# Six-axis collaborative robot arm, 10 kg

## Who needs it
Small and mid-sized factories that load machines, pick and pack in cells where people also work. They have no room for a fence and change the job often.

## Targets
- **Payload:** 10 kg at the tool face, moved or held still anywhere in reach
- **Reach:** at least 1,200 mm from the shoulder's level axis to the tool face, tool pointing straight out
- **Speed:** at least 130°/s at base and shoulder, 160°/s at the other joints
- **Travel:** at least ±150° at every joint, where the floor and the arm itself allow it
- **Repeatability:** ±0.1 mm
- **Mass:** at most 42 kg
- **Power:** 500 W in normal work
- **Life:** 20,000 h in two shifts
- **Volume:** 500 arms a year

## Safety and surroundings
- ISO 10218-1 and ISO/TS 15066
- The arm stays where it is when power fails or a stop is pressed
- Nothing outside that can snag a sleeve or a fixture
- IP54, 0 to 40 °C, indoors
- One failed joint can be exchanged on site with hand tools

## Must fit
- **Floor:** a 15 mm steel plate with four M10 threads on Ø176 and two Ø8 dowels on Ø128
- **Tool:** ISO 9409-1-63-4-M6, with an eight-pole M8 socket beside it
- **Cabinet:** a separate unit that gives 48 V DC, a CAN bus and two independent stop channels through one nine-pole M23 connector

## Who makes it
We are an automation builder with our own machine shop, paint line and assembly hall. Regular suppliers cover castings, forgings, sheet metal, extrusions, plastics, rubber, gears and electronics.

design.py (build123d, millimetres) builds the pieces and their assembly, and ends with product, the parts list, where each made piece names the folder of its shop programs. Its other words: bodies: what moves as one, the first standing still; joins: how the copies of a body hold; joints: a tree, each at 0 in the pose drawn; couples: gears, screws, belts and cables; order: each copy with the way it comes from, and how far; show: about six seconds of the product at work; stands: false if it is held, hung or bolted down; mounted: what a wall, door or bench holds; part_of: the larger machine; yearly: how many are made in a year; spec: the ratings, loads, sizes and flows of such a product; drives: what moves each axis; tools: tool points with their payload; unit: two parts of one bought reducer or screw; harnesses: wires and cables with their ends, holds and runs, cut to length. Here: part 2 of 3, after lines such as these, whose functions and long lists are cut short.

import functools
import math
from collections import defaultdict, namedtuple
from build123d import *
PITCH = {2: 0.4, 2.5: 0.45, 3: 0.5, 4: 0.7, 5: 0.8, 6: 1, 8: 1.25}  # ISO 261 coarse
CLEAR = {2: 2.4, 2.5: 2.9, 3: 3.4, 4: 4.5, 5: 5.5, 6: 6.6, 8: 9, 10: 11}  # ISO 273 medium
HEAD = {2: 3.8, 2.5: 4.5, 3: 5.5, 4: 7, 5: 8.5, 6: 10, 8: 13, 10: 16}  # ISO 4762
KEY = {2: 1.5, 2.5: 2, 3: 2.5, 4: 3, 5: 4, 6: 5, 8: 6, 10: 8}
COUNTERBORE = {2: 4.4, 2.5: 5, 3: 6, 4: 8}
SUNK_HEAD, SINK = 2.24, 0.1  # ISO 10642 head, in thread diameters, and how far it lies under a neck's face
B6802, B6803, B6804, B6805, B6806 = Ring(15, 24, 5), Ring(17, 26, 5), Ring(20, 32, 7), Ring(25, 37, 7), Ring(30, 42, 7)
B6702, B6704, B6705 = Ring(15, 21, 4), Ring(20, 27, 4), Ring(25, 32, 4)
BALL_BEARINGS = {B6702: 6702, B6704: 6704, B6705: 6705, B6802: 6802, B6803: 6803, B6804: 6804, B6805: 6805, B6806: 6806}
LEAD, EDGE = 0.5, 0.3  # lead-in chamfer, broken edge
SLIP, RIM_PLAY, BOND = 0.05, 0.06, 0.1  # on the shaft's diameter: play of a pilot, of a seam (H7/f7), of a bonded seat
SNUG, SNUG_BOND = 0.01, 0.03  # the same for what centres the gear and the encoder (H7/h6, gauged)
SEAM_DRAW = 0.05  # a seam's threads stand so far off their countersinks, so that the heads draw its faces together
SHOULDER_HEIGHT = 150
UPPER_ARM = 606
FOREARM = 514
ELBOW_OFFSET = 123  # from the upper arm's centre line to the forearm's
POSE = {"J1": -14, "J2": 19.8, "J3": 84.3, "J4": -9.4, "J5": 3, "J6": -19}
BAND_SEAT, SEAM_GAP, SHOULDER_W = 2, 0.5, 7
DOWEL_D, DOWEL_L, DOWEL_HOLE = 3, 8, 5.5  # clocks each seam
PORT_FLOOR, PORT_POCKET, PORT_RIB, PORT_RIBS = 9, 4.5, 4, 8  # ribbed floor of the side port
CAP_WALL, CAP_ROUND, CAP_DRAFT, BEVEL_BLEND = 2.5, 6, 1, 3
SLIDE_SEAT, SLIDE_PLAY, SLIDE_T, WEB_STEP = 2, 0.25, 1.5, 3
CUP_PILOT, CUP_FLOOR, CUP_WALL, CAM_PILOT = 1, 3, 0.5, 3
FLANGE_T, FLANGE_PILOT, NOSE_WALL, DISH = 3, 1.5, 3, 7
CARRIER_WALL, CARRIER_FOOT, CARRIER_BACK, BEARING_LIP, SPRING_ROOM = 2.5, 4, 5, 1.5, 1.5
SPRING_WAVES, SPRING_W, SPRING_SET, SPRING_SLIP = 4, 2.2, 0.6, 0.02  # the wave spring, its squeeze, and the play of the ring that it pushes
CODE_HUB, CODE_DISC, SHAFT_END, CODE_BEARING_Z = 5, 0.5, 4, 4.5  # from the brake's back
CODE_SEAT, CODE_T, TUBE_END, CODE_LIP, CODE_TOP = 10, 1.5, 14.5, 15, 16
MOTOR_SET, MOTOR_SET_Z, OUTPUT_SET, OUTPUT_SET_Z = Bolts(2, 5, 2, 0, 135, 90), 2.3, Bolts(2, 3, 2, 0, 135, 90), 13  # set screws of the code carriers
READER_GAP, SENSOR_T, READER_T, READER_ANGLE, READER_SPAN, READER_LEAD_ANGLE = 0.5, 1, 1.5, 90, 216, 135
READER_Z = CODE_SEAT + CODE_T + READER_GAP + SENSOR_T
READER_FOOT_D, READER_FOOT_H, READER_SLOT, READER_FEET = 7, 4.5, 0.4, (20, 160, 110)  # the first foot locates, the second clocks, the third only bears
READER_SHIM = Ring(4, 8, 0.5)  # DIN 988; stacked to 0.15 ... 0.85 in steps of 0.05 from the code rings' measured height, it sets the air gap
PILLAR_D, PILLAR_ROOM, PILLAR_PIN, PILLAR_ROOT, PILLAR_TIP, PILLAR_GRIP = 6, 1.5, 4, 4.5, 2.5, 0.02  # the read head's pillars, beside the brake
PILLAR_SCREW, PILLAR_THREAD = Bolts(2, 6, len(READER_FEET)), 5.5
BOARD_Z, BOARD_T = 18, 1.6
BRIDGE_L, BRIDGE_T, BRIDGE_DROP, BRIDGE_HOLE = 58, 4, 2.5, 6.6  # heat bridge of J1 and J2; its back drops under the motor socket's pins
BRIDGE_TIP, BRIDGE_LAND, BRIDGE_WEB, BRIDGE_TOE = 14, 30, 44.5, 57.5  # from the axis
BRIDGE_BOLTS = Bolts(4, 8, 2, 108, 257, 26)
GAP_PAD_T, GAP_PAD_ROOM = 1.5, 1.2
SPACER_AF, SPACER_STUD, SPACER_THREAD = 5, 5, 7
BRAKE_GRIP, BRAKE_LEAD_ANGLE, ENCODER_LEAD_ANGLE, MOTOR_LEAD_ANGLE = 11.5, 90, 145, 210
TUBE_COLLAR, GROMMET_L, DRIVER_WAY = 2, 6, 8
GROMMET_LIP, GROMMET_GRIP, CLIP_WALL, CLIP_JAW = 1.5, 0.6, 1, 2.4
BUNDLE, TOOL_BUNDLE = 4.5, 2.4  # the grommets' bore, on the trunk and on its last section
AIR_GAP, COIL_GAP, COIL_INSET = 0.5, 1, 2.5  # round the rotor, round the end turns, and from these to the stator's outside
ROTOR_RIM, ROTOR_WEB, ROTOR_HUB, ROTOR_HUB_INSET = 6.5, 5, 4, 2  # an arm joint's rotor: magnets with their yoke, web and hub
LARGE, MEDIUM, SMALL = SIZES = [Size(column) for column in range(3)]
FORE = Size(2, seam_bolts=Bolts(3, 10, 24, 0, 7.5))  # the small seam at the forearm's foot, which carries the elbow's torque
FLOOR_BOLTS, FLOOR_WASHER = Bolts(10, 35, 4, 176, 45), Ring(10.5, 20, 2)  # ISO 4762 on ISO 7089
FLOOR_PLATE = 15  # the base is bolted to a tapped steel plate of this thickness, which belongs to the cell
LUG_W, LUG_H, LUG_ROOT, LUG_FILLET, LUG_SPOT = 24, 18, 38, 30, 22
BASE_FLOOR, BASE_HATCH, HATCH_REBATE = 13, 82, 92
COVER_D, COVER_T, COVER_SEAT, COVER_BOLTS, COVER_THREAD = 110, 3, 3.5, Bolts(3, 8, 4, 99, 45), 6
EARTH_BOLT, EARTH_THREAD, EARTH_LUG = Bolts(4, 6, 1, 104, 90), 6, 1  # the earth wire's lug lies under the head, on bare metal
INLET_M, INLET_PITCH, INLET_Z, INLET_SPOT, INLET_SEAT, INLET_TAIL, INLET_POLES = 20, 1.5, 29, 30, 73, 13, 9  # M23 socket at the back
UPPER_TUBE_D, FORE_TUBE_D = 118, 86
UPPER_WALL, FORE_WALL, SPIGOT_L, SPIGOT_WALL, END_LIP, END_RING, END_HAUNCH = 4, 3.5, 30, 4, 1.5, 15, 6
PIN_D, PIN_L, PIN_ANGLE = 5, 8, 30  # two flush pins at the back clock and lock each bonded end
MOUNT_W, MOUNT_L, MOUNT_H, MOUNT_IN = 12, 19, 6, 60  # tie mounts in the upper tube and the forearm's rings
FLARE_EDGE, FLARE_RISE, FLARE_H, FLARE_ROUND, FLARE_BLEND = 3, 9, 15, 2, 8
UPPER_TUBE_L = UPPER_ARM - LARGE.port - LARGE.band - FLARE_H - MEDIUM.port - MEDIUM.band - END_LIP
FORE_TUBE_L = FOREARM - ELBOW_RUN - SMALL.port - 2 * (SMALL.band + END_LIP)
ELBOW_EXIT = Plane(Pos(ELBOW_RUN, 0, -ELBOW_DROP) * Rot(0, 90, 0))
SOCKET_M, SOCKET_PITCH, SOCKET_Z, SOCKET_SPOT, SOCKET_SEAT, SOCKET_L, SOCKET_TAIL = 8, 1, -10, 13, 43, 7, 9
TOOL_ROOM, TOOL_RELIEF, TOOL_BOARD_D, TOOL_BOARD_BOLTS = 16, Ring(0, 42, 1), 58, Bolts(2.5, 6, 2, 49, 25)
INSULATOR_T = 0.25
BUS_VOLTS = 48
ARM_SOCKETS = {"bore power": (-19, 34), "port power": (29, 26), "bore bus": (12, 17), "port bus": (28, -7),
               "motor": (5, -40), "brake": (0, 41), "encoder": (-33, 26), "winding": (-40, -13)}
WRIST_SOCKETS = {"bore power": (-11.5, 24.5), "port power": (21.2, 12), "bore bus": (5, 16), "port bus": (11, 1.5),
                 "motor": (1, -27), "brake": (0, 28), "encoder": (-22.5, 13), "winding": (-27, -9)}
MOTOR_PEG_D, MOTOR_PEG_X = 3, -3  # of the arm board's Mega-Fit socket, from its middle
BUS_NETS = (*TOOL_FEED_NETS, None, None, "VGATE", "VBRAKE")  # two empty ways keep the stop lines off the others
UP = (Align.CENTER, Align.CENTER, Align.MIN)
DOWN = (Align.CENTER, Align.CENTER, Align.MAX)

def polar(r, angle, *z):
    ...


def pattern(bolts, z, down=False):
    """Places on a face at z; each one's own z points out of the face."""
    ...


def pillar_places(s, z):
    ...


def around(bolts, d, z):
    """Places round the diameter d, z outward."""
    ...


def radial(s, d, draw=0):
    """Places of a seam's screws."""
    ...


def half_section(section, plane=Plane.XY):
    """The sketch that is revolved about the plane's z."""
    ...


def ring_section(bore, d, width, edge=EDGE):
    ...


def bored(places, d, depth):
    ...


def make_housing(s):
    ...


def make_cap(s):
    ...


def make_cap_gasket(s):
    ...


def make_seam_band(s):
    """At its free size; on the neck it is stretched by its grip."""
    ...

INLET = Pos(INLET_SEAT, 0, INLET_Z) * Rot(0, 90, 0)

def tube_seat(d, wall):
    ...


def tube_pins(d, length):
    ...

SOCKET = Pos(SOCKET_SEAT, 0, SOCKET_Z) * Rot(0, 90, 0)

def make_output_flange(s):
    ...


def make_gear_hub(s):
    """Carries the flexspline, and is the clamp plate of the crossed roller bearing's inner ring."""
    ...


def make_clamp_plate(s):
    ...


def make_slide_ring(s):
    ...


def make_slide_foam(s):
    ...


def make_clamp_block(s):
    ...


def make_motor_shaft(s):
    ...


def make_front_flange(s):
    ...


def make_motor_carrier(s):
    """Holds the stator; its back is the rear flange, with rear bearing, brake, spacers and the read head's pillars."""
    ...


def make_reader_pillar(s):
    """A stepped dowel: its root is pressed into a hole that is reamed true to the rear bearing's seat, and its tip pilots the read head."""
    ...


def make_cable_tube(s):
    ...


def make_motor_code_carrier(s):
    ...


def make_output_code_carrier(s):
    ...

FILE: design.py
def heat_bridge_section():
    """(y, z) of the profile: a foot, a web, and an arm that reaches over the brake to the transistors."""
    top, t = LARGE.brake.width + BOARD_Z - GAP_PAD_ROOM, BRIDGE_T
    back, knee = top - BRIDGE_DROP, BRIDGE_LAND + BRIDGE_DROP
    return [(-y, z) for y, z in ((BRIDGE_TOE, 0), (BRIDGE_WEB, 0), (BRIDGE_WEB, back - t), (knee - t / 2, back - t), (BRIDGE_LAND - t / 2, top - t), (BRIDGE_TIP, top - t),
                                 (BRIDGE_TIP, top), (BRIDGE_LAND, top), (knee, back), (BRIDGE_WEB + t, back), (BRIDGE_WEB + t, t), (BRIDGE_TOE, t))]


def heat_bridge_profile():
    with BuildSketch(Plane.YZ) as profile:
        Polygon(*heat_bridge_section(), align=None)
        fillet(profile.vertices(), LEAD)
    return profile.sketch


def make_heat_bridge():
    """Takes the power stage's 6 W to the motor carrier, and so to the housing, at about 2 K/W with its pad."""
    with BuildPart() as part:
        extrude(heat_bridge_profile(), BRIDGE_L / 2, both=True)
        bored(pattern(BRIDGE_BOLTS, BRIDGE_T), CLEAR[BRIDGE_BOLTS.m], BRIDGE_T)
        with Locations(pattern(LARGE.posts, 0)[-1]):
            Hole(BRIDGE_HOLE / 2)
    return part.part


def make_gap_pad():
    """Soft, insulating, 3 W/m K."""
    with BuildPart() as part:
        Box(BRIDGE_L, BRIDGE_LAND - BRIDGE_TIP, GAP_PAD_T, align=UP)
    return part.part


def drive_board_outline(s):
    d, hole, flat, _, notch = s.board
    with BuildSketch() as outline:
        Circle(d / 2)
        split(bisect_by=Plane.YZ.offset(flat), keep=Keep.BOTTOM)  # the harness comes up past this flat
        Circle(hole / 2, mode=Mode.SUBTRACT)
        with Locations(*(polar(d / 2, angle) for angle in (BRAKE_LEAD_ANGLE, ENCODER_LEAD_ANGLE, MOTOR_LEAD_ANGLE))):
            Circle(notch, mode=Mode.SUBTRACT)
    return outline.sketch


def make_drive_board(s):
    with BuildPart() as part:
        extrude(drive_board_outline(s), BOARD_T)
        bored(pattern(s.posts, BOARD_T), s.posts.m + 0.2, BOARD_T)
        if s is not SMALL:
            bored([Pos(*ARM_SOCKETS["motor"], BOARD_T) * Pos(MOTOR_PEG_X, 0)], MOTOR_PEG_D, BOARD_T)
    return part.part


def tool_board_outline():
    with BuildSketch() as outline:
        Circle(TOOL_BOARD_D / 2)
    return outline.sketch


def make_tool_board():
    with BuildPart() as part:
        extrude(tool_board_outline(), BOARD_T)
        bored(pattern(TOOL_BOARD_BOLTS, BOARD_T), TOOL_BOARD_BOLTS.m + 0.2, BOARD_T)
    return part.part


def make_tool_board_insulator():
    """Keeps the board's lower tracks off the flange."""
    with BuildPart() as part:
        extrude(tool_board_outline(), INSULATOR_T)
        bored(pattern(TOOL_BOARD_BOLTS, INSULATOR_T), TOOL_BOARD_BOLTS.m + LEAD, INSULATOR_T)
    return part.part



def make_bearing_ring(bearing, outer):
    """The inner or outer ring; the rolling elements are left out"""
    bore, d, w = bearing
    race = bore + (d - bore) / 3 + 0.2 * outer
    track = [(race, w), (race, 0.7 * w), (race + 0.4 * w, w / 2), (race, 0.3 * w), (race, 0)]
    seat = d if outer else bore
    with BuildPart() as part:
        revolve(half_section([(seat, 0, EDGE), (seat, w, EDGE), *track]))
    return part.part


def make_rigid_ring(s):
    with BuildPart() as part:
        revolve(half_section(ring_section(s.cup.d + 1.2, s.ring_d - 0.02, s.ring_t, LEAD)))
        bored(pattern(s.ring_bolts, s.ring_t), CLEAR[s.ring_bolts.m], s.ring_t)
    return part.part


def make_flexspline(s):
    """Its teeth and the rigid ring's are left out"""
    bore, d, teeth = s.cup
    boss, inside, end, skin = s.cup_boss - 0.02, d - 2 * CUP_WALL, teeth + s.ring_t, CUP_FLOOR - CUP_WALL
    with BuildPart() as part:
        revolve(half_section([(bore, 0), (boss, 0, EDGE), (boss, skin), (d, skin, 1.3), (d, teeth - 1), (d + 1, teeth), (d + 1, end), (inside, end),
                              (inside, CUP_FLOOR, 1), (bore, CUP_FLOOR)]))
        bored(pattern(s.cup_bolts, CUP_FLOOR), CLEAR[s.cup_bolts.m], CUP_FLOOR)
    return part.part


def make_wave_generator(s):
    """Cam and flexible bearing, drawn round"""
    d, pocket, floor = s.cup.d - 2 * CUP_WALL - 0.2, s.cam_bolts.circle + HEAD[s.cam_bolts.m] + 1, s.ring_t - s.cam_t
    with BuildPart() as part:
        revolve(half_section([(pocket, 0), (d, 0, LEAD), (d, s.ring_t, LEAD), (s.collar.bore, s.ring_t, LEAD), (s.collar.bore, floor), (pocket, floor)]))
        bored(pattern(s.cam_bolts, s.ring_t), CLEAR[s.cam_bolts.m], s.ring_t)
    return part.part


def make_shaft_seal(seal):
    bore, d, w = seal
    with BuildPart() as part:
        revolve(half_section([(d - 2, 0), (d, 0), (d, w, EDGE), (bore + 2, w), (bore - 0.2, 1), (bore + 1.2, 0.4), (bore + 3.2, w - 1), (d - 2, w - 1)]))
    return part.part


def make_circlip(ring, gap):
    with BuildPart() as part:
        with BuildSketch():
            Circle(ring.d / 2)
            Circle(ring.bore / 2, mode=Mode.SUBTRACT)
            Rectangle(ring.d, gap, align=(Align.MIN, Align.CENTER), mode=Mode.SUBTRACT)
        extrude(amount=ring.width)
    return part.part


def make_wave_spring(s):
    """One open turn of flat wire, at its free height."""
    height = SPRING_ROOM + SPRING_SET
    with BuildPart() as part:
        for angle in range(0, 351, 10):
            z = height / 2 + (height - s.spring_t) / 2 * math.sin(math.radians(SPRING_WAVES * angle))
            with BuildSketch(Plane(Rot(0, 0, angle) * Pos((s.rear_bearing.d - SPRING_W) / 2 - 0.2, 0, z) * Rot(90, 0, 0))):
                Rectangle(SPRING_W, s.spring_t)
        loft()
    return part.part


def make_stator(s):
    bore, d, stack = s.stator
    inner, outer, half = bore / 2 + COIL_GAP, d / 2 - COIL_INSET, 180 / s.slots
    with BuildPart() as part:
        revolve(half_section(ring_section(bore, d - SLIP, stack)))
        with BuildSketch(Plane.XY.offset(-s.end_turn)):
            with PolarLocations(0, s.slots, MOTOR_LEAD_ANGLE):
                Polygon(polar(inner, -0.85 * half), polar(outer, -0.9 * half), polar(outer, 0.9 * half), polar(inner, 0.85 * half), align=None)
        extrude(amount=stack + 2 * s.end_turn)
    return part.part


def rotor_section(s):
    """A plain ring in the wrist; in the arm joints a rim on a web and a hub."""
    d, w, hub = s.stator.bore - 2 * AIR_GAP, s.stator.width, s.rotor_seat + 2 * ROTOR_HUB
    if not s.rotor_lap:
        return ring_section(s.rotor_seat, d, w, 0.2)
    rim, front, back, end = d - 2 * ROTOR_RIM, (w - ROTOR_WEB) / 2, (w + ROTOR_WEB) / 2, w - ROTOR_HUB_INSET
    return [(s.rotor_seat, s.rotor_lap, EDGE), (hub, s.rotor_lap, EDGE), (hub, front, LEAD), (rim, front, LEAD), (rim, 0, EDGE), (d, 0, 0.2),
            (d, w, 0.2), (rim, w, EDGE), (rim, back, LEAD), (hub, back, LEAD), (hub, end, EDGE), (s.rotor_seat, end, EDGE)]


def make_rotor(s):
    with BuildPart() as part:
        revolve(half_section(rotor_section(s)))
        with BuildSketch():
            with PolarLocations(s.stator.bore / 2 - AIR_GAP, s.poles):
                Rectangle(5, 1)
        extrude(amount=s.stator.width, mode=Mode.SUBTRACT)
    return part.part


def make_brake(s):
    """Pressure plate, armature, springs and coil as one."""
    (bore, d, w), room, bolts = s.brake, s.brake_bolts.circle - 7, s.brake_bolts
    with BuildPart() as part:
        revolve(half_section([(bore, 0), (d, 0, EDGE), (d, 2), (d - 1.5, 2), (d - 1.5, 5), (d, 5), (d, w, EDGE), (bore, w), (bore, 5), (room, 5), (room, 2), (bore, 2)]))
        with Locations(*pattern(bolts, w)):
            CounterBoreHole(CLEAR[bolts.m] / 2, COUNTERBORE[bolts.m] / 2, w - BRAKE_GRIP)
    return part.part


def make_brake_disc(s):
    with BuildPart() as part:
        with BuildSketch(Plane.XY.offset(1)):
            Circle(s.brake.bore / 2 - 0.5)
        extrude(amount=s.brake.width - CODE_HUB - 1)
        with BuildSketch(Plane.XY.offset(2.1)):
            Circle(s.brake_bolts.circle / 2 - 4)
        extrude(amount=2.8)
        with BuildSketch():
            Circle(s.rear_bearing.bore / 2)
            Rectangle(s.brake.d, s.flats + SLIP, mode=Mode.INTERSECT)
        extrude(amount=s.brake.width, mode=Mode.SUBTRACT)
    return part.part


def make_ring(ring):
    with BuildPart() as part:
        revolve(half_section(ring_section(*ring)))
    return part.part


def make_shim(shim):
    with BuildPart() as part:
        Cylinder(shim.d / 2, shim.width, align=UP)
        Hole(shim.bore / 2)
    return part.part


def make_read_head(s):
    """A sector of board on three metal feet: one sensor over the motor's ring, and two opposite each other over the output's, which cancel its run-out."""
    with BuildPart() as part:
        with BuildSketch(Plane.XY.offset(READER_Z)):
            with BuildLine():
                inner, outer = [CenterArc((0, 0), r, READER_ANGLE - READER_SPAN / 2, READER_SPAN) for r in (s.output_code.bore / 2 + 0.7, s.brake.d / 2)]
                Line(inner @ 0, outer @ 0)
                Line(inner @ 1, outer @ 1)
            make_face()
            with Locations(*(Rot(0, 0, angle) * Pos(s.pillar_r - READER_FOOT_D / 2, 0) for angle in READER_FEET)):
                Rectangle(READER_FOOT_D, READER_FOOT_D - 1)
        extrude(amount=READER_T)
        with BuildSketch(Plane.XY.offset(READER_Z)):
            for code, count, first in ((s.output_code, 2, READER_ANGLE - 90), (s.motor_code, 1, READER_ANGLE)):
                with PolarLocations((code.bore + code.d) / 4 + 0.3, count, first):
                    Rectangle(3, 5)
        extrude(amount=-SENSOR_T)
        with Locations(*pillar_places(s, READER_Z + READER_T)):
            Cylinder(READER_FOOT_D / 2, READER_FOOT_H + READER_T, align=DOWN)
            CounterBoreHole(CLEAR[PILLAR_SCREW.m] / 2, COUNTERBORE[PILLAR_SCREW.m] / 2, PILLAR_SCREW.m)
        with BuildSketch(Plane.XY.offset(READER_Z - READER_FOOT_H)):
            locating, clocking, bearing = pillar_places(s, 0)
            with Locations(locating):
                Circle(PILLAR_PIN / 2)
            with Locations(clocking):
                SlotCenterToCenter(READER_SLOT, PILLAR_PIN)
            with Locations(bearing):
                Circle((PILLAR_PIN + READER_SLOT) / 2)
        extrude(amount=PILLAR_TIP, mode=Mode.SUBTRACT)
    return part.part


def make_spacer(length):
    with BuildPart() as part:
        with BuildSketch():
            RegularPolygon(SPACER_AF / 2, 6, major_radius=False)
        extrude(amount=length)
        Cylinder(1.5, SPACER_STUD, align=DOWN)
        bored([Pos(0, 0, length)], 3, SPACER_THREAD)
    return part.part


def make_grommet(s, bundle=BUNDLE):
    plug = s.tube_bore + GROMMET_GRIP
    with BuildPart() as part:
        revolve(half_section([(bundle, -1.5, LEAD), (s.tube + 2, -1.5, LEAD), (s.tube + 2, 0), (plug, 0), (plug, GROMMET_L, LEAD), (bundle, GROMMET_L, LEAD)]))
    return part.part


def make_board_grommet(s, bundle=BUNDLE):
    hole, lip, low, high = s.board.hole, s.board.hole + 2 * GROMMET_LIP, -GROMMET_LIP, BOARD_T + GROMMET_LIP
    with BuildPart() as part:
        revolve(half_section([(bundle, low, LEAD), (lip, low, 1), (lip, 0), (hole, 0), (hole, BOARD_T), (lip, BOARD_T), (lip, high, 1), (bundle, high, LEAD)]))
    return part.part


def clip_centre(board):
    return board.flat + CLIP_WALL + board.clip / 2


def make_edge_clip(board):
    """A fork that grips the board's edge, and an open ring for the harness."""
    with BuildPart() as part:
        with BuildSketch(Plane.XY.offset(-CLIP_WALL)):
            with Locations((board.flat - CLIP_JAW, 0)):
                Rectangle(CLIP_JAW + 2 * CLIP_WALL, board.clip, align=(Align.MIN, Align.CENTER))
            with Locations((clip_centre(board), 0)):
                Circle(board.clip / 2 + CLIP_WALL)
                Circle(board.clip / 2, mode=Mode.SUBTRACT)
                Rectangle(board.clip, board.clip / 4, align=(Align.MIN, Align.CENTER), mode=Mode.SUBTRACT)
        extrude(amount=BOARD_T + 2 * CLIP_WALL)
        Box(2 * board.flat, board.d, BOARD_T, align=UP, mode=Mode.SUBTRACT)
    return part.part


def make_tie_mount(bore):
    """A saddle on a foam tape foot, drawn as pressed into the curve of a bore about z."""
    with BuildPart() as part:
        Cylinder(bore / 2, MOUNT_L)
        with Locations((bore / 2 - MOUNT_H, 0)):
            Box(MOUNT_H, MOUNT_W, MOUNT_L, align=(Align.MIN, Align.CENTER, Align.CENTER), mode=Mode.INTERSECT)
            with GridLocations(0, MOUNT_W + 1, 1, 2):
                Box(1.5 * MOUNT_H, MOUNT_W - 3, MOUNT_L, mode=Mode.SUBTRACT)
        with Locations((bore / 2 - MOUNT_H / 2, 0)):
            Box(MOUNT_H / 2, MOUNT_W, MOUNT_H, mode=Mode.SUBTRACT)
    return part.part


def make_base_socket():
    """M23 panel socket with an M20 x 1.5 mounting thread."""
    with BuildPart() as part:
        with BuildSketch():
            RegularPolygon(12.5, 6, major_radius=False)
        extrude(amount=5)
        Cylinder(11.5, 20, align=UP)
        Cylinder(INLET_M / 2, INLET_TAIL, align=DOWN)
        bored([Pos(0, 0, 20)], 19, 12)
        with PolarLocations(5.5, INLET_POLES):
            Cylinder(1, 17, align=UP)
    return part.part


def make_tool_socket():
    """M8 eight-pole socket, IEC 61076-2-104."""
    with BuildPart() as part:
        revolve(half_section([(0, -SOCKET_TAIL), (SOCKET_M, -SOCKET_TAIL, LEAD), (SOCKET_M, 0), (12, 0), (12, 2.5, LEAD), (10.5, 2.5), (10.5, SOCKET_L, EDGE),
                              (SOCKET_M, SOCKET_L), (SOCKET_M, SOCKET_L + 4, LEAD), (0, SOCKET_L + 4)]))
    return part.part


def make_socket_cap():
    with BuildPart() as part:
        revolve(half_section([(SOCKET_M, 0), (10.5, 0), (10.5, 6, LEAD), (0, 6), (0, 4.8), (SOCKET_M, 4.8)]))
    return part.part


def make_dowel(d, length):
    with BuildPart() as part:
        revolve(half_section([(0, 0), (d, 0, 0.1 * d), (d, length, 0.1 * d), (0, length)]))
    return part.part


def make_screw(m, length):
    with BuildPart() as part:
        revolve(half_section([(0, -length), (m, -length, 0.12 * m), (m, 0), (HEAD[m], 0), (HEAD[m], m, 0.1 * m), (0, m)]))
        with BuildSketch(Plane.XY.offset(m)):
            RegularPolygon(KEY[m] / 2, 6, major_radius=False)
        extrude(amount=-0.55 * m, mode=Mode.SUBTRACT)
    return part.part


def make_sunk_screw(m, length):
    with BuildPart() as part:
        revolve(half_section([(0, -length), (m, -length, 0.1 * m), (m, (1 - SUNK_HEAD) * m / 2), (SUNK_HEAD * m, 0), (0, 0)]))
        with BuildSketch():
            RegularPolygon((KEY[m] - 0.5) / 2, 6, major_radius=False)
        extrude(amount=-0.44 * m, mode=Mode.SUBTRACT)
    return part.part


def make_set_screw(m, length):
    with BuildPart() as part:
        revolve(half_section([(0, -length), (m, -length, 0.12 * m), (m, 0), (0, 0)]))
        with BuildSketch():
            RegularPolygon(0.225 * m, 6, major_radius=False)
        extrude(amount=-0.4 * length, mode=Mode.SUBTRACT)
    return part.part


# ---- The made pieces of each joint size

make_large_housing = functools.partial(make_housing, LARGE)
make_large_cap = functools.partial(make_cap, LARGE)
make_large_slide_ring = functools.partial(make_slide_ring, LARGE)
make_large_clamp_plate = functools.partial(make_clamp_plate, LARGE)
make_large_front_flange = functools.partial(make_front_flange, LARGE)
make_large_motor_carrier = functools.partial(make_motor_carrier, LARGE)
make_large_reader_pillar = functools.partial(make_reader_pillar, LARGE)
make_large_output_flange = functools.partial(make_output_flange, LARGE)
make_large_gear_hub = functools.partial(make_gear_hub, LARGE)
make_large_clamp_block = functools.partial(make_clamp_block, LARGE)
make_large_cable_tube = functools.partial(make_cable_tube, LARGE)
make_large_output_code_carrier = functools.partial(make_output_code_carrier, LARGE)
make_large_motor_shaft = functools.partial(make_motor_shaft, LARGE)
make_large_motor_code_carrier = functools.partial(make_motor_code_carrier, LARGE)
make_large_slide_foam = functools.partial(make_slide_foam, LARGE)
make_large_cap_gasket = functools.partial(make_cap_gasket, LARGE)
make_arm_drive_board = functools.partial(make_drive_board, LARGE)
make_medium_housing = functools.partial(make_housing, MEDIUM)
make_medium_cap = functools.partial(make_cap, MEDIUM)
make_medium_slide_ring = functools.partial(make_slide_ring, MEDIUM)
make_medium_clamp_plate = functools.partial(make_clamp_plate, MEDIUM)
make_medium_front_flange = functools.partial(make_front_flange, MEDIUM)
make_medium_motor_carrier = functools.partial(make_motor_carrier, MEDIUM)
make_medium_reader_pillar = functools.partial(make_reader_pillar, MEDIUM)
make_medium_output_flange = functools.partial(make_output_flange, MEDIUM)
make_medium_gear_hub = functools.partial(make_gear_hub, MEDIUM)
make_medium_clamp_block = functools.partial(make_clamp_block, MEDIUM)
make_medium_cable_tube = functools.partial(make_cable_tube, MEDIUM)
make_medium_output_code_carrier = functools.partial(make_output_code_carrier, MEDIUM)
make_medium_motor_shaft = functools.partial(make_motor_shaft, MEDIUM)
make_medium_motor_code_carrier = functools.partial(make_motor_code_carrier, MEDIUM)
make_medium_slide_foam = functools.partial(make_slide_foam, MEDIUM)
make_medium_cap_gasket = functools.partial(make_cap_gasket, MEDIUM)
make_small_housing = functools.partial(make_housing, SMALL)
make_small_cap = functools.partial(make_cap, SMALL)
make_small_slide_ring = functools.partial(make_slide_ring, SMALL)
make_small_clamp_plate = functools.partial(make_clamp_plate, SMALL)
make_small_front_flange = functools.partial(make_front_flange, SMALL)
make_small_motor_carrier = functools.partial(make_motor_carrier, SMALL)
make_small_reader_pillar = functools.partial(make_reader_pillar, SMALL)
make_small_output_flange = functools.partial(make_output_flange, SMALL)
make_small_gear_hub = functools.partial(make_gear_hub, SMALL)
make_small_clamp_block = functools.partial(make_clamp_block, SMALL)
make_small_cable_tube = functools.partial(make_cable_tube, SMALL)
make_small_output_code_carrier = functools.partial(make_output_code_carrier, SMALL)
make_small_motor_shaft = functools.partial(make_motor_shaft, SMALL)
make_small_motor_code_carrier = functools.partial(make_motor_code_carrier, SMALL)
make_small_slide_foam = functools.partial(make_slide_foam, SMALL)
make_small_cap_gasket = functools.partial(make_cap_gasket, SMALL)
make_wrist_drive_board = functools.partial(make_drive_board, SMALL)
make_large_seam_band = functools.partial(make_seam_band, LARGE)
make_medium_seam_band = functools.partial(make_seam_band, MEDIUM)
make_small_seam_band = functools.partial(make_seam_band, SMALL)


# ---- Where the joints stand

Joint = namedtuple("Joint", "name size housing output housing_body output_body")


def behind(s, output):
    """The housing whose side port takes this output."""
    return output * Pos(0, 0, -s.reach) * s.port_plane.location.inverse()


BASE = Pos(0, 0, FLOOR_PLATE) * Rot(0, 0, 90 - POSE["J1"])
OUT1 = BASE * Pos(0, 0, SHOULDER_HEIGHT)
AT1 = OUT1 * Rot(0, 0, 180 + POSE["J1"])
OUT2 = AT1 * LARGE.port_plane.location * Pos(0, 0, LARGE.reach)
AT2 = OUT2 * Rot(0, 0, 180 - POSE["J2"])
AT3 = AT2 * Pos(UPPER_ARM, 0, 0) * Rot(0, 0, 180)
OUT3 = AT3 * Rot(0, 0, 180 - POSE["J3"])
ELBOW = OUT3 * Pos(0, 0, -MEDIUM.reach)
AT4 = OUT3 * Pos(FOREARM, 0, -ELBOW_OFFSET) * Rot(0, 180, 0)
OUT4 = AT4 * Rot(0, 0, 90 + POSE["J4"])
AT5 = behind(SMALL, OUT4)
OUT5 = AT5 * Rot(0, 0, 90 + POSE["J5"])
AT6 = behind(SMALL, OUT5)
OUT6 = AT6 * Rot(0, 0, 90 + POSE["J6"])
TOOL = OUT6 * Pos(0, 0, -SMALL.reach)

J1, J2, J3, J4, J5, J6 = JOINTS = [
    Joint("J1", LARGE, AT1, OUT1, "shoulder", "base"),
    Joint("J2", LARGE, AT2, OUT2, "upper arm", "shoulder"),
    Joint("J3", MEDIUM, AT3, OUT3, "upper arm", "forearm"),
    Joint("J4", SMALL, AT4, OUT4, "forearm", "wrist 1"),
    Joint("J5", SMALL, AT5, OUT5, "wrist 1", "wrist 2"),
    Joint("J6", SMALL, AT6, OUT6, "wrist 2", "tool"),
]

# Ten seams: one at each output, and one at each end of the two tubes
Seam = namedtuple("Seam", "name size at body")
ARM_FOOT = Seam("arm foot", LARGE, AT2 * LARGE.port_plane.location, "upper arm")
ARM_HEAD = Seam("arm head", MEDIUM, AT3 * MEDIUM.port_plane.location, "upper arm")
FORE_FOOT = Seam("forearm foot", FORE, ELBOW * ELBOW_EXIT.location, "forearm")
FORE_HEAD = Seam("forearm head", SMALL, AT4 * SMALL.port_plane.location, "forearm")
SEAMS = [*(Seam(j.name, j.size, j.output * Pos(0, 0, -j.size.reach), j.output_body) for j in JOINTS), ARM_FOOT, ARM_HEAD, FORE_FOOT, FORE_HEAD]


# ---- The copies: where each stands, the body that carries it, what joins it, and its step of the assembly

PLACES, BODIES, JOINS, PIECES = defaultdict(list), defaultdict(list, base=[]), [], {}
CAP_SCREW = f"Sealing screw M{LARGE.posts.m}x{LARGE.posts.length}"


def point(frame, x=0, y=0, z=0):
    return [round(v, 3) for v in (frame * Pos(x, y, z)).position]


def way(frame, x=0, y=0, z=0):
    return [round(v, 6) for v in (frame * Pos(x, y, z)).position - frame.position]


def copies(piece, body, frame, places):
    first = len(PLACES[piece]) + 1
    PLACES[piece] += [frame * place for place in places]
    names = [f"{piece}-{first + k}" for k in range(len(places))]
    BODIES[body] += names
    return names


def copy(piece, body, frame, z=0):
    return copies(piece, body, frame, [Pos(0, 0, z)])[0]


def screws(bolts, body, frame, places, sunk=False):
    """Class 12.9, the sunk ones 10.9; all are set in threadlocker, which also keeps the grease from the threads that go through."""
    size = f"M{bolts.m}x{bolts.length}"
    piece = f"Sunk screw {size}" if sunk else f"Screw {size}"
    PIECES[piece] = {"bought": f"ISO10642 {size}" if sunk else f"ISO4762 {size}", "finish": "blackened steel"}
    return copies(piece, body, frame, places)


def set_screws(bolts, body, frame, shaft, z):
    piece = f"Set screw M{bolts.m}x{bolts.length}"
    PIECES[piece] = {"bought": f"ISO4026 M{bolts.m}x{bolts.length}", "finish": "blackened steel"}
    return copies(piece, body, frame, around(bolts, shaft + 2 * bolts.length, z))


def step(frame, side, travel, *names):
    return {"put": list(names), "from": way(frame, z=side), "travel": travel}


def group(name, first, *steps):
    return {"group": name, "steps": [{"put": [first]}, *steps]}


def module_copies(j):
    """All copies of one joint module."""
    s, c = j.size, {}
    fixed, slow, fast = (j.housing_body, j.housing), (j.output_body, j.output), (f"{j.name} rotor", j.housing)
    tail = (j.output_body, j.housing)  # turns with the output; its set screws face the low side of the housing's rim
    for role, carried, z in (
            ("housing", fixed, 0), ("cap", fixed, 0), ("slide ring", fixed, -SEAM_GAP - s.front), ("slide foam", fixed, SLIDE_T - SEAM_GAP - s.front),
            ("crossed roller outer", fixed, s.z_roller), ("rigid ring", fixed, s.z_ring), ("front flange", fixed, s.z_motor), ("shaft seal", fixed, s.z_seal),
            ("motor carrier", fixed, s.z_carrier), ("stator", fixed, s.z_stack), ("wave spring", fixed, s.z_spring - SPRING_SET / 2), ("brake", fixed, s.z_brake),
            ("bore circlip", fixed, s.z_circlip), ("encoder read head", fixed, s.z_code), ("clamp plate", fixed, s.z_plate),
            ("output flange", slow, -s.reach), ("gear hub", slow, s.z_hub), ("crossed roller inner", slow, s.z_roller), ("flexspline", slow, s.z_cup),
            ("clamp block", slow, s.z_cup + CUP_FLOOR), ("cable tube", slow, s.z_hub),
            ("output code carrier", tail, s.z_code), ("output code ring", slow, s.z_code + CODE_SEAT),
            ("motor shaft", fast, s.z_web), ("wave generator", fast, s.z_ring), ("circlip", fast, s.z_circlip), ("rotor", fast, s.z_stack),
            ("brake disc", fast, s.z_brake), ("motor code carrier", fast, s.z_code), ("motor code ring", fast, s.z_code + CODE_SEAT), ("inner seal", fast, s.z_web - CAM_PILOT)):
        c[role] = copy(f"{s.name} {role}", *carried, z)
    for role, bearing, inner, outer, z in (("front", s.front_bearing, fast, fixed, s.z_front_bearing), ("rear", s.rear_bearing, fast, fixed, s.z_rear_bearing),
                                           ("code", s.code_bearing, slow, fast, s.z_code + CODE_BEARING_Z)):
        c[f"{role} inner"] = copy(f"Bearing {BALL_BEARINGS[bearing]} inner", *inner, z)
        c[f"{role} outer"] = copy(f"Bearing {BALL_BEARINGS[bearing]} outer", *outer, z)
    c["motor set screws"] = set_screws(MOTOR_SET, *fast, s.rear_bearing.bore - SNUG, s.z_code + MOTOR_SET_Z)
    c["output set screws"] = set_screws(OUTPUT_SET, *tail, s.tube - SNUG_BOND, s.z_code + OUTPUT_SET_Z)
    c["pillars"] = copies(f"{s.name} reader pillar", *fixed, pillar_places(s, s.z_brake))
    c["reader shims"] = copies("Reader shim", *fixed, pillar_places(s, s.z_brake + s.pillar_h))
    c["reader screws"] = screws(PILLAR_SCREW, *fixed, pillar_places(s, s.z_code + READER_Z + READER_T - PILLAR_SCREW.m))
    JOINS.extend([pillar, c["motor carrier"], "press"] for pillar in c["pillars"])
    c["grommet"] = copy("J6 grommet" if j is J6 else f"{s.name} grommet", *slow, s.z_hub - TUBE_COLLAR)
    c["board grommet"] = copy("J6 board grommet" if j is J6 else "Small board grommet" if s is SMALL else "Large board grommet", *fixed, s.z_board)
    if s is LARGE:
        c["bridge"] = copy("Heat bridge", *fixed, s.z_brake)
        c["bridge screws"] = screws(BRIDGE_BOLTS, *fixed, pattern(BRIDGE_BOLTS, s.z_brake + BRIDGE_T))
        c["gap pad"] = copy("Gap pad", j.housing_body, j.housing * Pos(0, -(BRIDGE_TIP + BRIDGE_LAND) / 2), s.z_board - GAP_PAD_ROOM)
        JOINS.append([c["gap pad"], c["bridge"], "glue"])  # by its tacky side
    c["gasket"] = copy(f"{s.name} cap gasket", j.housing_body, j.housing * s.rim_plane.location)
    c["board"] = copy("Wrist drive board" if s is SMALL else "Arm drive board", *fixed, s.z_board)
    c["clip"] = copy("Wrist edge clip" if s is SMALL else "Arm edge clip", *fixed, s.z_board)
    c["board spacers"] = copies(f"Spacer {s.brake.width + BOARD_Z}", *fixed, pattern(s.posts, s.z_brake))
    c["cap spacers"] = copies(f"Spacer {s.cap_spacer}", *fixed, pattern(s.posts, s.z_board + BOARD_T))
    c["cap screws"] = copies(CAP_SCREW, *fixed, pattern(s.posts, s.z_boss + CAP_WALL))
    for role, bolts, carried, z, down in (
            ("hub", s.hub_bolts, slow, DISH - s.reach, True), ("cup", s.cup_bolts, slow, s.z_cup + CUP_FLOOR + s.block_t, False),
            ("plate", s.plate_bolts, fixed, s.z_plate + s.plate_sink, True), ("ring", s.ring_bolts, fixed, s.z_ring, True),
            ("cam", s.cam_bolts, fast, s.z_web - s.cam_t, True), ("motor", s.motor_bolts, fixed, s.z_carrier + CARRIER_FOOT, False),
            ("brake", s.brake_bolts, fixed, s.z_brake + BRAKE_GRIP, False)):
        c[f"{role} screws"] = screws(bolts, *carried, pattern(bolts, z, down))
    JOINS.extend([c[a], c[b], how] for a, b, how in (
        ("stator", "motor carrier", "glue"), ("rotor", "motor shaft", "glue"), ("shaft seal", "front flange", "press"), ("front outer", "front flange", "press"),
        ("front inner", "motor shaft", "press"), ("rear inner", "motor shaft", "press"), ("circlip", "motor shaft", "snap"), ("bore circlip", "front flange", "snap"),
        ("grommet", "cable tube", "press"), ("board grommet", "board", "snap"), ("clip", "board", "clamp"), ("gasket", "housing", "glue"),
        ("cable tube", "gear hub", "glue"), ("inner seal", "motor shaft", "press"), ("slide foam", "housing", "press"),
        ("motor code ring", "motor code carrier", "glue"), ("code inner", "output code carrier", "press"), ("output code ring", "output code carrier", "glue")))
    return c

def module_order(j):
    """A module is built on the bench. Rigid ring and cup are meshed first, from the front, in view through the web. The motor brings the cam in
    from the back, turned by its tail as it enters, its front flange bedded in sealant; the brake follows. Screws undo all this for service."""
    c = MODULES[j.name]

    def put(side, *roles):
        found = [c.get(role, f"@{j.name} {role}") for role in roles]
        return step(j.housing, side, 170, *(name for names in found for name in ([names] if isinstance(names, str) else names)))

    def aside(name, first, *steps):
        return group(f"{j.name} {name}", c[first], *steps)

    def tighten(role, bolts):
        return [step(j.housing * place, 1, 8, screw) for place, screw in zip(around(bolts, 0, 0), c[role])]

    front, back = functools.partial(put, -1), functools.partial(put, 1)
    return aside(
        "module", "housing", front("rigid ring"), front("ring screws"),
        aside("output", "gear hub", front("cable tube"), front("crossed roller inner", "crossed roller outer"), back("flexspline"), back("clamp block"), back("cup screws")),
        front("output"), front("clamp plate"), front("plate screws"), front("slide foam"), front("slide ring"), front("output flange"), front("hub screws"),
        aside("motor", "front flange", front("shaft seal"), back("front inner", "front outer"), back("bore circlip"), front("motor shaft"), back("circlip"), back("rotor"),
              back("rear inner", "rear outer"), front("inner seal"), front("wave generator"), front("cam screws"),
              aside("stator set", "motor carrier", back("pillars"), front("stator"), front("wave spring")), back("stator set")),
        back("motor"), back("motor screws"), back("brake", "brake disc"), back("brake screws"),
        aside("motor code", "motor code carrier", back("motor code ring")), back("motor code"), *tighten("motor set screws", MOTOR_SET),
        aside("output code", "output code carrier", back("output code ring"), front("code inner", "code outer")), back("output code"), *tighten("output set screws", OUTPUT_SET),
        back("reader shims"), back("encoder read head"), back("reader screws"),
        back("board spacers"), *(back(role) for role in ("bridge", "bridge screws", "gap pad") if role in c),
        aside("drive", "board", {"put": [c["clip"]], "from": way(j.housing, x=1), "travel": 10}), back("drive"), back("cap spacers"),
        back("board grommet"), front("grommet"))  # both are split, and are closed round the trunk once it is threaded


BASE_COPY = copy("Base", "base", BASE)
BASE_GASKET = copy("Base gasket", "base", BASE, COVER_SEAT)
BASE_COVER = copy("Base cover", "base", BASE, COVER_SEAT - COVER_T)
COVER_SCREWS = screws(COVER_BOLTS, "base", BASE, pattern(COVER_BOLTS, COVER_SEAT - COVER_T, down=True), sunk=True)
BASE_SOCKET = copy("Base socket", "base", BASE * INLET)
EARTH_SCREW, = screws(EARTH_BOLT, "base", BASE, pattern(EARTH_BOLT, BASE_FLOOR + EARTH_LUG))
FLOOR_WASHERS = copies("Floor washer", "base", BASE, pattern(FLOOR_BOLTS, LUG_H))
FLOOR_SCREWS = copies("Floor bolt", "base", BASE, pattern(FLOOR_BOLTS, LUG_H + FLOOR_WASHER.width))
MODULES = {j.name: module_copies(j) for j in JOINTS}
LOWER_FLANGE = copy("Lower flange", "upper arm", ARM_FOOT.at)
UPPER_TUBE = copy("Upper tube", "upper arm", ARM_FOOT.at, LARGE.band + FLARE_H)
TOP_RING = copy("Top ring", "upper arm", ARM_HEAD.at)
ELBOW_COPY = copy("Elbow", "forearm", ELBOW)
FORE_RINGS = [copy("Forearm ring", "forearm", seam.at) for seam in (FORE_FOOT, FORE_HEAD)]
FORE_TUBE = copy("Forearm tube", "forearm", FORE_FOOT.at, SMALL.band + END_LIP)
UPPER_PIN_AT = [PLACES["Upper tube"][0] * place for place in tube_pins(UPPER_TUBE_D, UPPER_TUBE_L)]
FORE_PIN_AT = [PLACES["Forearm tube"][0] * place for place in tube_pins(FORE_TUBE_D, FORE_TUBE_L)]
UPPER_PINS = [copy("Tube pin", "upper arm", at, -PIN_L) for at in UPPER_PIN_AT]
FORE_PINS = [copy("Tube pin", "forearm", at, -PIN_L) for at in FORE_PIN_AT]
UPPER_BORE, FORE_BORE = UPPER_TUBE_D - 2 * UPPER_WALL, tube_seat(FORE_TUBE_D, FORE_WALL) - 2 * SPIGOT_WALL
UPPER_MOUNT_AT = [ARM_FOOT.at * Pos(0, 0, LARGE.band + FLARE_H + z) * Rot(0, 0, 180) for z in (MOUNT_IN, UPPER_TUBE_L - MOUNT_IN)]
FORE_MOUNT_AT = [seam.at * Pos(0, 0, SMALL.band + SPIGOT_L - MOUNT_L / 2) * Rot(0, 0, 180) for seam in (FORE_FOOT, FORE_HEAD)]
UPPER_MOUNTS = [copy("Upper tie mount", "upper arm", at) for at in UPPER_MOUNT_AT]
FORE_MOUNTS = [copy("Forearm tie mount", "forearm", at) for at in FORE_MOUNT_AT]
TOOL_FLANGE = copy("Tool flange", "tool", TOOL)
INSULATOR = copy("Tool board insulator", "tool", TOOL, -TOOL_ROOM)
TOOL_BOARD = copy("Tool board", "tool", TOOL, INSULATOR_T - TOOL_ROOM)
TOOL_BOARD_SCREWS = screws(TOOL_BOARD_BOLTS, "tool", TOOL, pattern(TOOL_BOARD_BOLTS, INSULATOR_T + BOARD_T - TOOL_ROOM))
TOOL_SOCKET = copy("Tool socket", "tool", TOOL * SOCKET)
SOCKET_CAP = copy("Socket cap", "tool", TOOL * SOCKET, SOCKET_L)
JOINS += [[ring, tube, "glue"] for tube, rings in ((UPPER_TUBE, (LOWER_FLANGE, TOP_RING)), (FORE_TUBE, FORE_RINGS)) for ring in rings]  # epoxy on a 30 mm lap
JOINS += [[pin, tube, "glue"] for tube, pins in ((UPPER_TUBE, UPPER_PINS), (FORE_TUBE, FORE_PINS)) for pin in pins]  # cured in a jig that holds the axes parallel
JOINS += [[mount, wall, "glue"] for mount, wall in zip(UPPER_MOUNTS + FORE_MOUNTS, [UPPER_TUBE, UPPER_TUBE, *FORE_RINGS])]
JOINS += [[BASE_GASKET, BASE_COVER, "glue"]]

NECKS = [BASE_COPY, MODULES["J1"]["housing"], ELBOW_COPY, MODULES["J5"]["housing"], MODULES["J6"]["housing"], TOOL_FLANGE,
         MODULES["J2"]["housing"], MODULES["J3"]["housing"], ELBOW_COPY, MODULES["J4"]["housing"]]
DOWELS = {seam.name: copy("Dowel", seam.body, seam.at * Pos(seam.size.dowel_r, 0), -DOWEL_L / 2 - 1) for seam in SEAMS}
BANDS = {seam.name: copy(f"{seam.size.name} seam band", seam.body, seam.at) for seam in SEAMS}
SEAM_SCREWS = {seam.name: screws(seam.size.seam_bolts, seam.body, seam.at, radial(seam.size, seam.size.neck_d - 2 * SINK, SEAM_DRAW), sunk=True) for seam in SEAMS}
JOINS += [[DOWELS[seam.name], neck, "press"] for seam, neck in zip(SEAMS, NECKS)]
JOINS += [[BANDS[seam.name], neck, "press"] for seam, neck in zip(SEAMS, NECKS)]  # a band is stretched on and holds by its own tension


def stick_on(mounts, frames, sides):
    """Each tie mount is reached in from its end of the tube and pressed onto the wall."""
    return [{"put": [mount], "path": [way(at, x=-20), way(at, z=side * (MOUNT_IN + MOUNT_L))]} for mount, at, side in zip(mounts, frames, sides)]


def push_in(pins, frames):
    return [step(at, 1, 15, pin) for pin, at in zip(pins, frames)]


def join_seam(name, what, side):
    """Pushes a part onto the arm along a seam, its pilot dry and its shoulder in non-setting sealant, and screws it round crosswise; side is 1 if the neck is already on the arm."""
    seam = next(seam for seam in SEAMS if seam.name == name)
    dowel = step(seam.at, 1, 20, DOWELS[name])
    if side < 0:
        what["steps"].append(dowel)
    driven = [step(seam.at * place, 1, 15, screw) for place, screw in zip(radial(seam.size, seam.size.neck_d), SEAM_SCREWS[name])]
    return [*([dowel] if side > 0 else []), what, step(seam.at, side, 40, "@" + what["group"]), *driven]


ORDER = [
    {"put": [BASE_COPY]}, step(BASE * INLET, 1, 30, BASE_SOCKET), step(BASE, 1, 70, EARTH_SCREW),
    group("hatch", BASE_COVER, step(BASE, 1, 10, BASE_GASKET)), step(BASE, -1, 10, "@hatch"), step(BASE, -1, 15, *COVER_SCREWS),
    step(BASE, 1, 60, *FLOOR_WASHERS), step(BASE, 1, 90, *FLOOR_SCREWS),
    *join_seam("J1", module_order(J1), 1),
    *join_seam("J2", module_order(J2), 1),
    *join_seam("arm foot", group("upper arm", UPPER_TUBE, *stick_on(UPPER_MOUNTS, UPPER_MOUNT_AT, (-1, 1)),
                                 step(ARM_FOOT.at, -1, 40, LOWER_FLANGE), step(ARM_FOOT.at, 1, 40, TOP_RING), *push_in(UPPER_PINS, UPPER_PIN_AT)), 1),
    *join_seam("arm head", module_order(J3), -1),
    *join_seam("J3", group("elbow", ELBOW_COPY), -1),
    *join_seam("forearm foot", group("forearm", FORE_TUBE, step(FORE_FOOT.at, -1, 40, FORE_RINGS[0]), step(FORE_FOOT.at, 1, 40, FORE_RINGS[1]),
                                     *push_in(FORE_PINS, FORE_PIN_AT), *stick_on(FORE_MOUNTS, FORE_MOUNT_AT, (1, -1))), 1),
    *join_seam("forearm head", module_order(J4), -1),
    *join_seam("J4", module_order(J5), -1),
    *join_seam("J5", module_order(J6), -1),
    *join_seam("J6", group("tool", TOOL_FLANGE, step(TOOL, 1, 40, INSULATOR), step(TOOL, 1, 40, TOOL_BOARD), step(TOOL, 1, 40, *TOOL_BOARD_SCREWS),
                           step(TOOL * SOCKET, 1, 20, TOOL_SOCKET)), -1),
    step(TOOL * SOCKET, 1, 10, SOCKET_CAP),
    # Each band waits on the barrel or tube beside its seam from before that is joined, and is slid over the screws now
    *({"put": [band], "in_place": "threaded"} for band in BANDS.values()),
    *(step(j.housing, 1, 100, *names) for j in JOINTS for c in [MODULES[j.name]] for names in ([c["gasket"]], [c["cap"]], c["cap screws"])),
]


# ---- What each piece is

def made(name, material, finish):
    PIECES[name] = {"folder": name.lower().replace(" ", "_"), "material": material, "finish": finish}


def bought(name, what, material, finish, grams, **more):
    PIECES[name] = {"bought": what, "material": material, "finish": finish, "grams": grams, **more}


def thread(male, m, start, end, pitch=None):
    return {"male": male, "d": m, "pitch": pitch or PITCH[m], "from": list(start), "to": list(end)}


ALUMINIUM, STEEL, ORANGE, SILVER = "aluminium 6061-T6", "alloy steel 42CrMo4", "#d2641e paint", "aluminium"
for name in ("Base", "Base cover", "Lower flange", "Top ring", "Forearm ring", "Tool flange"):
    made(name, ALUMINIUM, SILVER)
for name in ("Upper tube", "Forearm tube", "Heat bridge"):
    made(name, "aluminium 6063-T6", SILVER)
for name in ("Arm drive board", "Wrist drive board", "Tool board"):
    made(name, "FR4", "green")
made("Tool board insulator", "PET", "white plastic")
made("Gap pad", "silicone", "grey rubber")
made("Elbow", "aluminium A356", ORANGE)  # the foundry heat treats this and the housings to T6
for name in ("Base", *(f"{s.name} cap" for s in SIZES)):
    made(f"{name} gasket", "foam", "black rubber")  # closed-cell EPDM with an adhesive back
for s in SIZES:
    made(f"{s.name} housing", "aluminium A356", ORANGE)
    made(f"{s.name} cap", "PC-ABS V0", "black plastic")
    made(f"{s.name} slide ring", "acetal (POM)", "black plastic")
    made(f"{s.name} slide foam", "foam", "black rubber")
    made(f"{s.name} seam band", "rubber NBR", "black rubber")
    made(f"{s.name} reader pillar", "stainless steel 303", "stainless steel")
    for role in ("output flange", "clamp plate"):
        made(f"{s.name} {role}", STEEL, "blackened steel")
    for role in ("gear hub", "clamp block", "motor shaft"):
        made(f"{s.name} {role}", STEEL, "steel")
    for role in ("front flange", "motor carrier", "cable tube", "motor code carrier", "output code carrier"):
        made(f"{s.name} {role}", ALUMINIUM, SILVER)
    for role, grams in zip(("rigid ring", "flexspline", "wave generator"), s.gear_grams):
        bought(f"{s.name} {role}", f"strain wave reducer, high-torque cup-type component set with a large bore, size {s.gear}, {s.ratio}:1, {s.peak} N m peak", "steel", "steel", grams)
    for role, share in (("inner", 0.4), ("outer", 0.6)):
        bought(f"{s.name} crossed roller {role}", f"crossed roller bearing {s.roller_name}UU, sealed", "steel", "steel", share * s.roller_grams)
    for role, finish, grams in zip(("stator", "rotor"), ("copper", "steel"), s.motor_grams):
        bought(f"{s.name} {role}", f"frameless torque motor {s.stator.d} x {s.stator.width}, 48 V {s.motor_watts} W, {s.motor_nm} N m at {s.motor_amps} A, with a thermistor in its winding", "steel", finish, grams)
    for role, grams in zip(("brake", "brake disc"), s.brake_grams):
        bought(f"{s.name} {role}", f"spring-applied brake {s.brake.d} x {s.brake.width}, {s.brake_nm} N m, 48 V {s.brake_watts} W", "steel", "zinc steel", grams)
    encoder = f"dual magnetic ring encoder {s.motor_code.d} mm, 19 bit absolute and 4096 line incremental, 3.3 V"
    bought(f"{s.name} encoder read head", encoder, "FR4", "green plastic", 6)
    for role in ("motor code ring", "output code ring"):
        bought(f"{s.name} {role}", encoder, "steel", "dark grey paint", 4)
    for role, seal, grams in (("shaft seal", s.seal, 4), ("inner seal", s.inner_seal, 1.5)):
        bought(f"{s.name} {role}", "radial shaft seal G{}x{}x{}".format(*seal), "rubber FKM", "brown rubber", grams)
    for role, size, ring in (("circlip", f"SW {s.front_bearing.bore}", s.circlip), ("bore circlip", f"SB {s.front_bearing.d}", s.bore_circlip)):
        bought(f"{s.name} {role}", f"circlip {size}, graded by thickness", "spring steel", "blackened steel", round(0.006 * (ring.d ** 2 - ring.bore ** 2) * ring.width, 1), flexible=True)
    bought(f"{s.name} wave spring", f"wave spring washer for a {s.rear_bearing.d} mm bearing", "spring steel", "steel", 0.4, flexible=True)
    for length in (s.brake.width + BOARD_Z, s.cap_spacer):
        bought(f"Spacer {length}", f"hexagon spacer M3 x {length}, male and female", "steel", "nickel", round(0.15 * length, 1),
               threads=[thread(True, 3, (0, 0, 0), (0, 0, -SPACER_STUD)), thread(False, 3, (0, 0, length), (0, 0, length - SPACER_THREAD))])
for number in BALL_BEARINGS.values():
    for ring in ("inner", "outer"):
        PIECES[f"Bearing {number} {ring}"] = {"bought": f"BEARING {number}"}
for bearing, *weights in ((B6806, 9, 17), (B6705, 3, 4), (B6704, 2.5, 3.5), (B6702, 1.5, 2)):
    for ring, grams in zip(("inner", "outer"), weights):
        bought(f"Bearing {BALL_BEARINGS[bearing]} {ring}", "sealed ball bearing {} x {} x {} ({})".format(*bearing, BALL_BEARINGS[bearing]), "steel", "steel", grams)
for name, s, bundle in (*((s.name, s, BUNDLE) for s in SIZES), ("J6", SMALL, TOOL_BUNDLE)):
    bought(f"{name} grommet", f"split cable grommet {s.tube_bore} x {bundle}", "silicone", "white rubber", 1)
    if s is not MEDIUM:
        bought(f"{name} board grommet", f"split panel grommet {s.board.hole} x {bundle}", "silicone", "white rubber", 0.5)
PIECES["Floor bolt"] = {"bought": f"ISO4762 M{FLOOR_BOLTS.m}x{FLOOR_BOLTS.length}", "finish": "zinc steel", "hosted": True}  # its thread is in the cell's floor plate
PIECES["Floor washer"] = {"bought": f"ISO7089 M{FLOOR_BOLTS.m}", "finish": "zinc steel"}
for name, s in (("Arm", LARGE), ("Wrist", SMALL)):
    bought(f"{name} edge clip", f"edge cable clip for {s.board.clip} mm", "PA6", "white plastic", 0.1)
for name in ("Upper", "Forearm"):
    bought(f"{name} tie mount", f"self-adhesive cable tie mount {MOUNT_W} x {MOUNT_L}, for the {name.lower()} tube", "PA6", "white plastic", 0.6)
bought("Reader shim", "shim ring DIN 988 {} x {} x {}, picked to set the air gap".format(*READER_SHIM), "steel", "steel", 0.15)
PIECES["Dowel"] = {"bought": f"ISO2338 {DOWEL_D}x{DOWEL_L}"}
PIECES["Tube pin"] = {"bought": f"ISO2338 {PIN_D}x{PIN_L}", "finish": "stainless steel"}
bought(CAP_SCREW, f"socket head {CAP_SCREW.replace('S', 's')}, with a seal under its head and a locking patch", "steel", "blackened steel", 0.8,
       threads=[thread(True, LARGE.posts.m, (0, 0, 0), (0, 0, -LARGE.posts.length))])
bought("Base socket", "M23 panel socket, 3 power poles of 28 A, earth and 5 signal poles of 7 A, IP67 with its seal", "brass", "nickel", 55, threads=[thread(True, INLET_M, (0, 0, 0), (0, 0, -INLET_TAIL), INLET_PITCH)])
bought("Tool socket", "M8 panel socket, 8 poles, 1.5 A, IP67 with its seal and leads", "brass", "nickel", 8,
       threads=[thread(True, SOCKET_M, (0, 0, 0), (0, 0, -SOCKET_TAIL), SOCKET_PITCH), thread(True, SOCKET_M, (0, 0, SOCKET_L), (0, 0, SOCKET_L + 4), SOCKET_PITCH)])
bought("Socket cap", "M8 protective cap", "PA6", "black plastic", 0.4, threads=[thread(False, SOCKET_M, (0, 0, 0), (0, 0, 4.8), SOCKET_PITCH)])


# ---- Wiring
# Four 48 V rails and two returns come from the control cabinet through the base socket, and pass from drive board to drive board with the CAN pair:
#   +48V for the motors: 8.6 A in normal work, held by the controller, and 25 A for seconds, behind a 12 A breaker; AWG16 (12.5 A in the bundle) and XT30 (15 A) as far as J6.
#     The cabinet's shunt lies on the arm's side of breaker and contactor, and holds it under 54 V.
#   VLOGIC for controllers, encoders, CAN and the tool: 0.65 A, 1 A fuse. No stop opens it.
#   VGATE for the gate drivers of bridges and brakes: 0.06 A, 0.25 A fuse. Stop channel 1 opens it.
#   VBRAKE for the brake coils; it also enables the gate drivers' supply: 1.1 A, 1.6 A fuse. Stop channel 2 opens it.
#   GND returns the motors and the drives' own 0.2 A: 8.8 A in normal work, 12.2 A at the breaker's rating; wire and plugs as for +48V.
#   RTN returns the brakes and the tool: 1.6 A, and 2.6 A at both fuses' ratings; AWG22 (5.3 A), JST PHD (3 A) and Micro-Fit (5 A).
#     It meets GND only in the cabinet, so no motor current takes it.
# At a stop the drives ramp down, and the cabinet's safety relay opens both stop lines after 0.6 s, or at once on a fault. Either alone takes the torque off
# and closes all brakes, and a turning motor feeds neither. The encoders go on counting, the cabinet watches the standstill, and the tool keeps its grip.
# Without power, a key switch on the cabinet puts its battery on VBRAKE alone, and with a joint's cap unscrewed its board's button opens that brake while it is held.
# Each drive board: fuse (15 A arm, 5 A wrist), three-phase bridge, J5, motor leads; low-side switch, J6, brake leads; 12 V from VGATE for the gate drivers;
# 3.3 V from VLOGIC for the controller, both encoders (J7) and the winding's thermistor (J8). Contact is sensed from the phase currents.
# The last tenth of the arm joints' top speed is reached by weakening the field. The cabinet's earth core ends on a screw in the base.
# Tool board, on VLOGIC and RTN: 0.75 A fuse, 24 V 0.8 A, two outputs and four inputs, through J2 to the M8 socket.

HARNESSES = []
Cuts = namedtuple("Cuts", "twist bore_power bore_bus port_power port_bus motor winding brake encoder")  # free lengths
CUTS = {LARGE: Cuts(156, 43, 38, 43, 38, 82, 75, 60, 38), MEDIUM: Cuts(128, 43, 38, 43, 38, 80, 75, 60, 45), SMALL: Cuts(116, 34, 35, 39, 38, 68, 70, 55, 40)}
BREAKER_AMPS, LOGIC_AMPS, GATE_AMPS, TOOL_AMPS = 12, 0.025, 0.01, 0.5  # the motors' limit; what a drive's two converters and the tool board draw
TRUNK_WIRES = {"GND": (16, "black"), "+48V": (16, "red"), "RTN": (22, "grey"), "VLOGIC": (24, "orange"), "CANH": (24, "white"), "CANL": (24, "blue"),
               "VGATE": (24, "brown"), "VBRAKE": (24, "violet")}
PAIR_BUS_NETS = tuple(net for net in BUS_NETS if net)
PAIR_PLUGS = {"pair power": ("XT30", 3.2), "pair bus": ("Micro-Fit 2x3", 4.5)}  # with the height of their middles over the wall that they lie on
MOTOR_GAUGE = {LARGE: 12, MEDIUM: 14, SMALL: 20}
COLOURS = ("white", "brown", "green", "yellow", "grey", "pink", "blue", "red")  # DIN 47100


def socket(j, ref):
    return {"board": MODULES[j.name]["board"], "ref": ref}


def sockets_of(j):
    return WRIST_SOCKETS if j.size is SMALL else ARM_SOCKETS


def on_bench(j):
    """The step after which a module is wired: its board is fast, and its grommets aren't in yet."""
    return MODULES[j.name]["cap spacers"][0]


def twisted(*via):
    return {"via": list(via), "cover": "twisted"}


def bore_branch(j):
    """From the grommet in the output, along the axis, where the loose pairs take the turn, and through the board to its sockets."""
    s, c, n = j.size, MODULES[j.name], j.name
    top = s.z_board + BOARD_T
    (px, _), (bx, by) = sockets_of(j)["bore power"], sockets_of(j)["bore bus"]
    plugs = {"power": ("J1", CUTS[s].bore_power, (px / 2, -2, top + 11)), "bus": ("J3", CUTS[s].bore_bus, (bx / 2, by / 2, top + 15))}
    if j is J6:  # no motor lies beyond it
        del plugs["power"]
    # A wrist joint's bore takes the wires without their plugs, which go on at the bench
    ends = {f"{n} {plug}": {**socket(j, ref), "fitted_in_place": s is SMALL, "keyed": "label"} for plug, (ref, _, _) in plugs.items()}
    holds = {f"{n} output": {"by": c["grommet"], "after": c["grommet"], "at": point(j.output, z=s.z_hub - TUBE_COLLAR + GROMMET_L / 2), "along": way(j.output, z=1)},
             f"{n} board": {"by": c["board grommet"], "after": c["board grommet"], "at": point(j.housing, z=s.z_board + BOARD_T / 2), "along": way(j.housing, z=1)}}
    runs = [twisted(f"{n} output", CUTS[s].twist, f"{n} board"),
            *(twisted(f"{n} board", cut, point(j.housing, *bend), f"{n} {plug}") for plug, (_, cut, bend) in plugs.items())]
    return ends, holds, runs


def port_branch(j, seam):
    """From the clip at the board's flat to its sockets; this end is fed through the port as the seam closes, and plugged in after it."""
    s, n, after = j.size, j.name, SEAM_SCREWS[seam][-1]
    top = s.z_board + BOARD_T
    (px, _), (bx, by) = sockets_of(j)["port power"], sockets_of(j)["port bus"]
    ends = {f"{n} {plug}": {**socket(j, ref), "after": after} for plug, ref in (("power", "J2"), ("bus", "J4"))}
    holds = {f"{n} clip": {"by": MODULES[n]["clip"], "after": after, "at": point(j.housing, clip_centre(s.board), 0, s.z_board + BOARD_T / 2), "along": way(j.housing, z=1)}}
    runs = [twisted(f"{n} clip", CUTS[s].port_power, point(j.housing, (px + s.board.flat) / 2 + 2, -10, top + 11), f"{n} power"),
            twisted(f"{n} clip", CUTS[s].port_bus, point(j.housing, (bx + s.board.flat) / 2, by / 2, top + 15), f"{n} bus")]
    return ends, holds, runs


def window(j):
    """Points from the board's flat out through the wire way in the port's floor."""
    s = j.size
    z = s.z_window + s.window[1] + 2
    return [point(j.housing, s.port - PORT_FLOOR - 4, 0, z + 6), point(j.housing, s.port - 2, 0, z - 4)]


def sleeved(*via):
    """Braid keeps the wires off the cast edges of the wire ways."""
    return {"via": list(via), "cover": "twisted braid"}


def tied(mounts, frames, bore):
    """The harness is tied into a tube on the bench, while its ends are open."""
    return {}, {f"tie {k}": {"tie": mount, "at": point(at, bore / 2 - MOUNT_H - BUNDLE / 2 - 0.5), "along": way(at, z=1)}
                for k, (mount, at) in enumerate(zip(mounts, frames), 1)}, []


def inline_pair(first, on, walls):
    """The two sides of a power and a bus plug that lie side by side and mate along their frames' z, while their seam is still open."""
    return [({end: {"by": plug, "on": on, "at": point(at, height), "out": way(at, z=side), "row": way(at, y=1), **({"mates": f"{first}.{end}"} if side > 0 else {})}
              for (end, (plug, height)), at in zip(PAIR_PLUGS.items(), walls)}, {}, []) for side in (-1, 1)]


def trunk_amps(fed):
    """What each wire carries without end to these joints and the tool: the motors at their ratings, as far as the breaker lets them, and all brakes open."""
    motors = min(BREAKER_AMPS, sum(j.size.motor_watts for j in fed) / BUS_VOLTS)
    brakes, logic, gates = sum(j.size.brake_watts for j in fed) / BUS_VOLTS, len(fed) * LOGIC_AMPS, len(fed) * GATE_AMPS
    return {"GND": motors + logic + gates, "+48V": motors, "RTN": brakes + TOOL_AMPS, "VLOGIC": logic + TOOL_AMPS, "CANH": 0.05, "CANL": 0.05, "VGATE": gates, "VBRAKE": brakes}
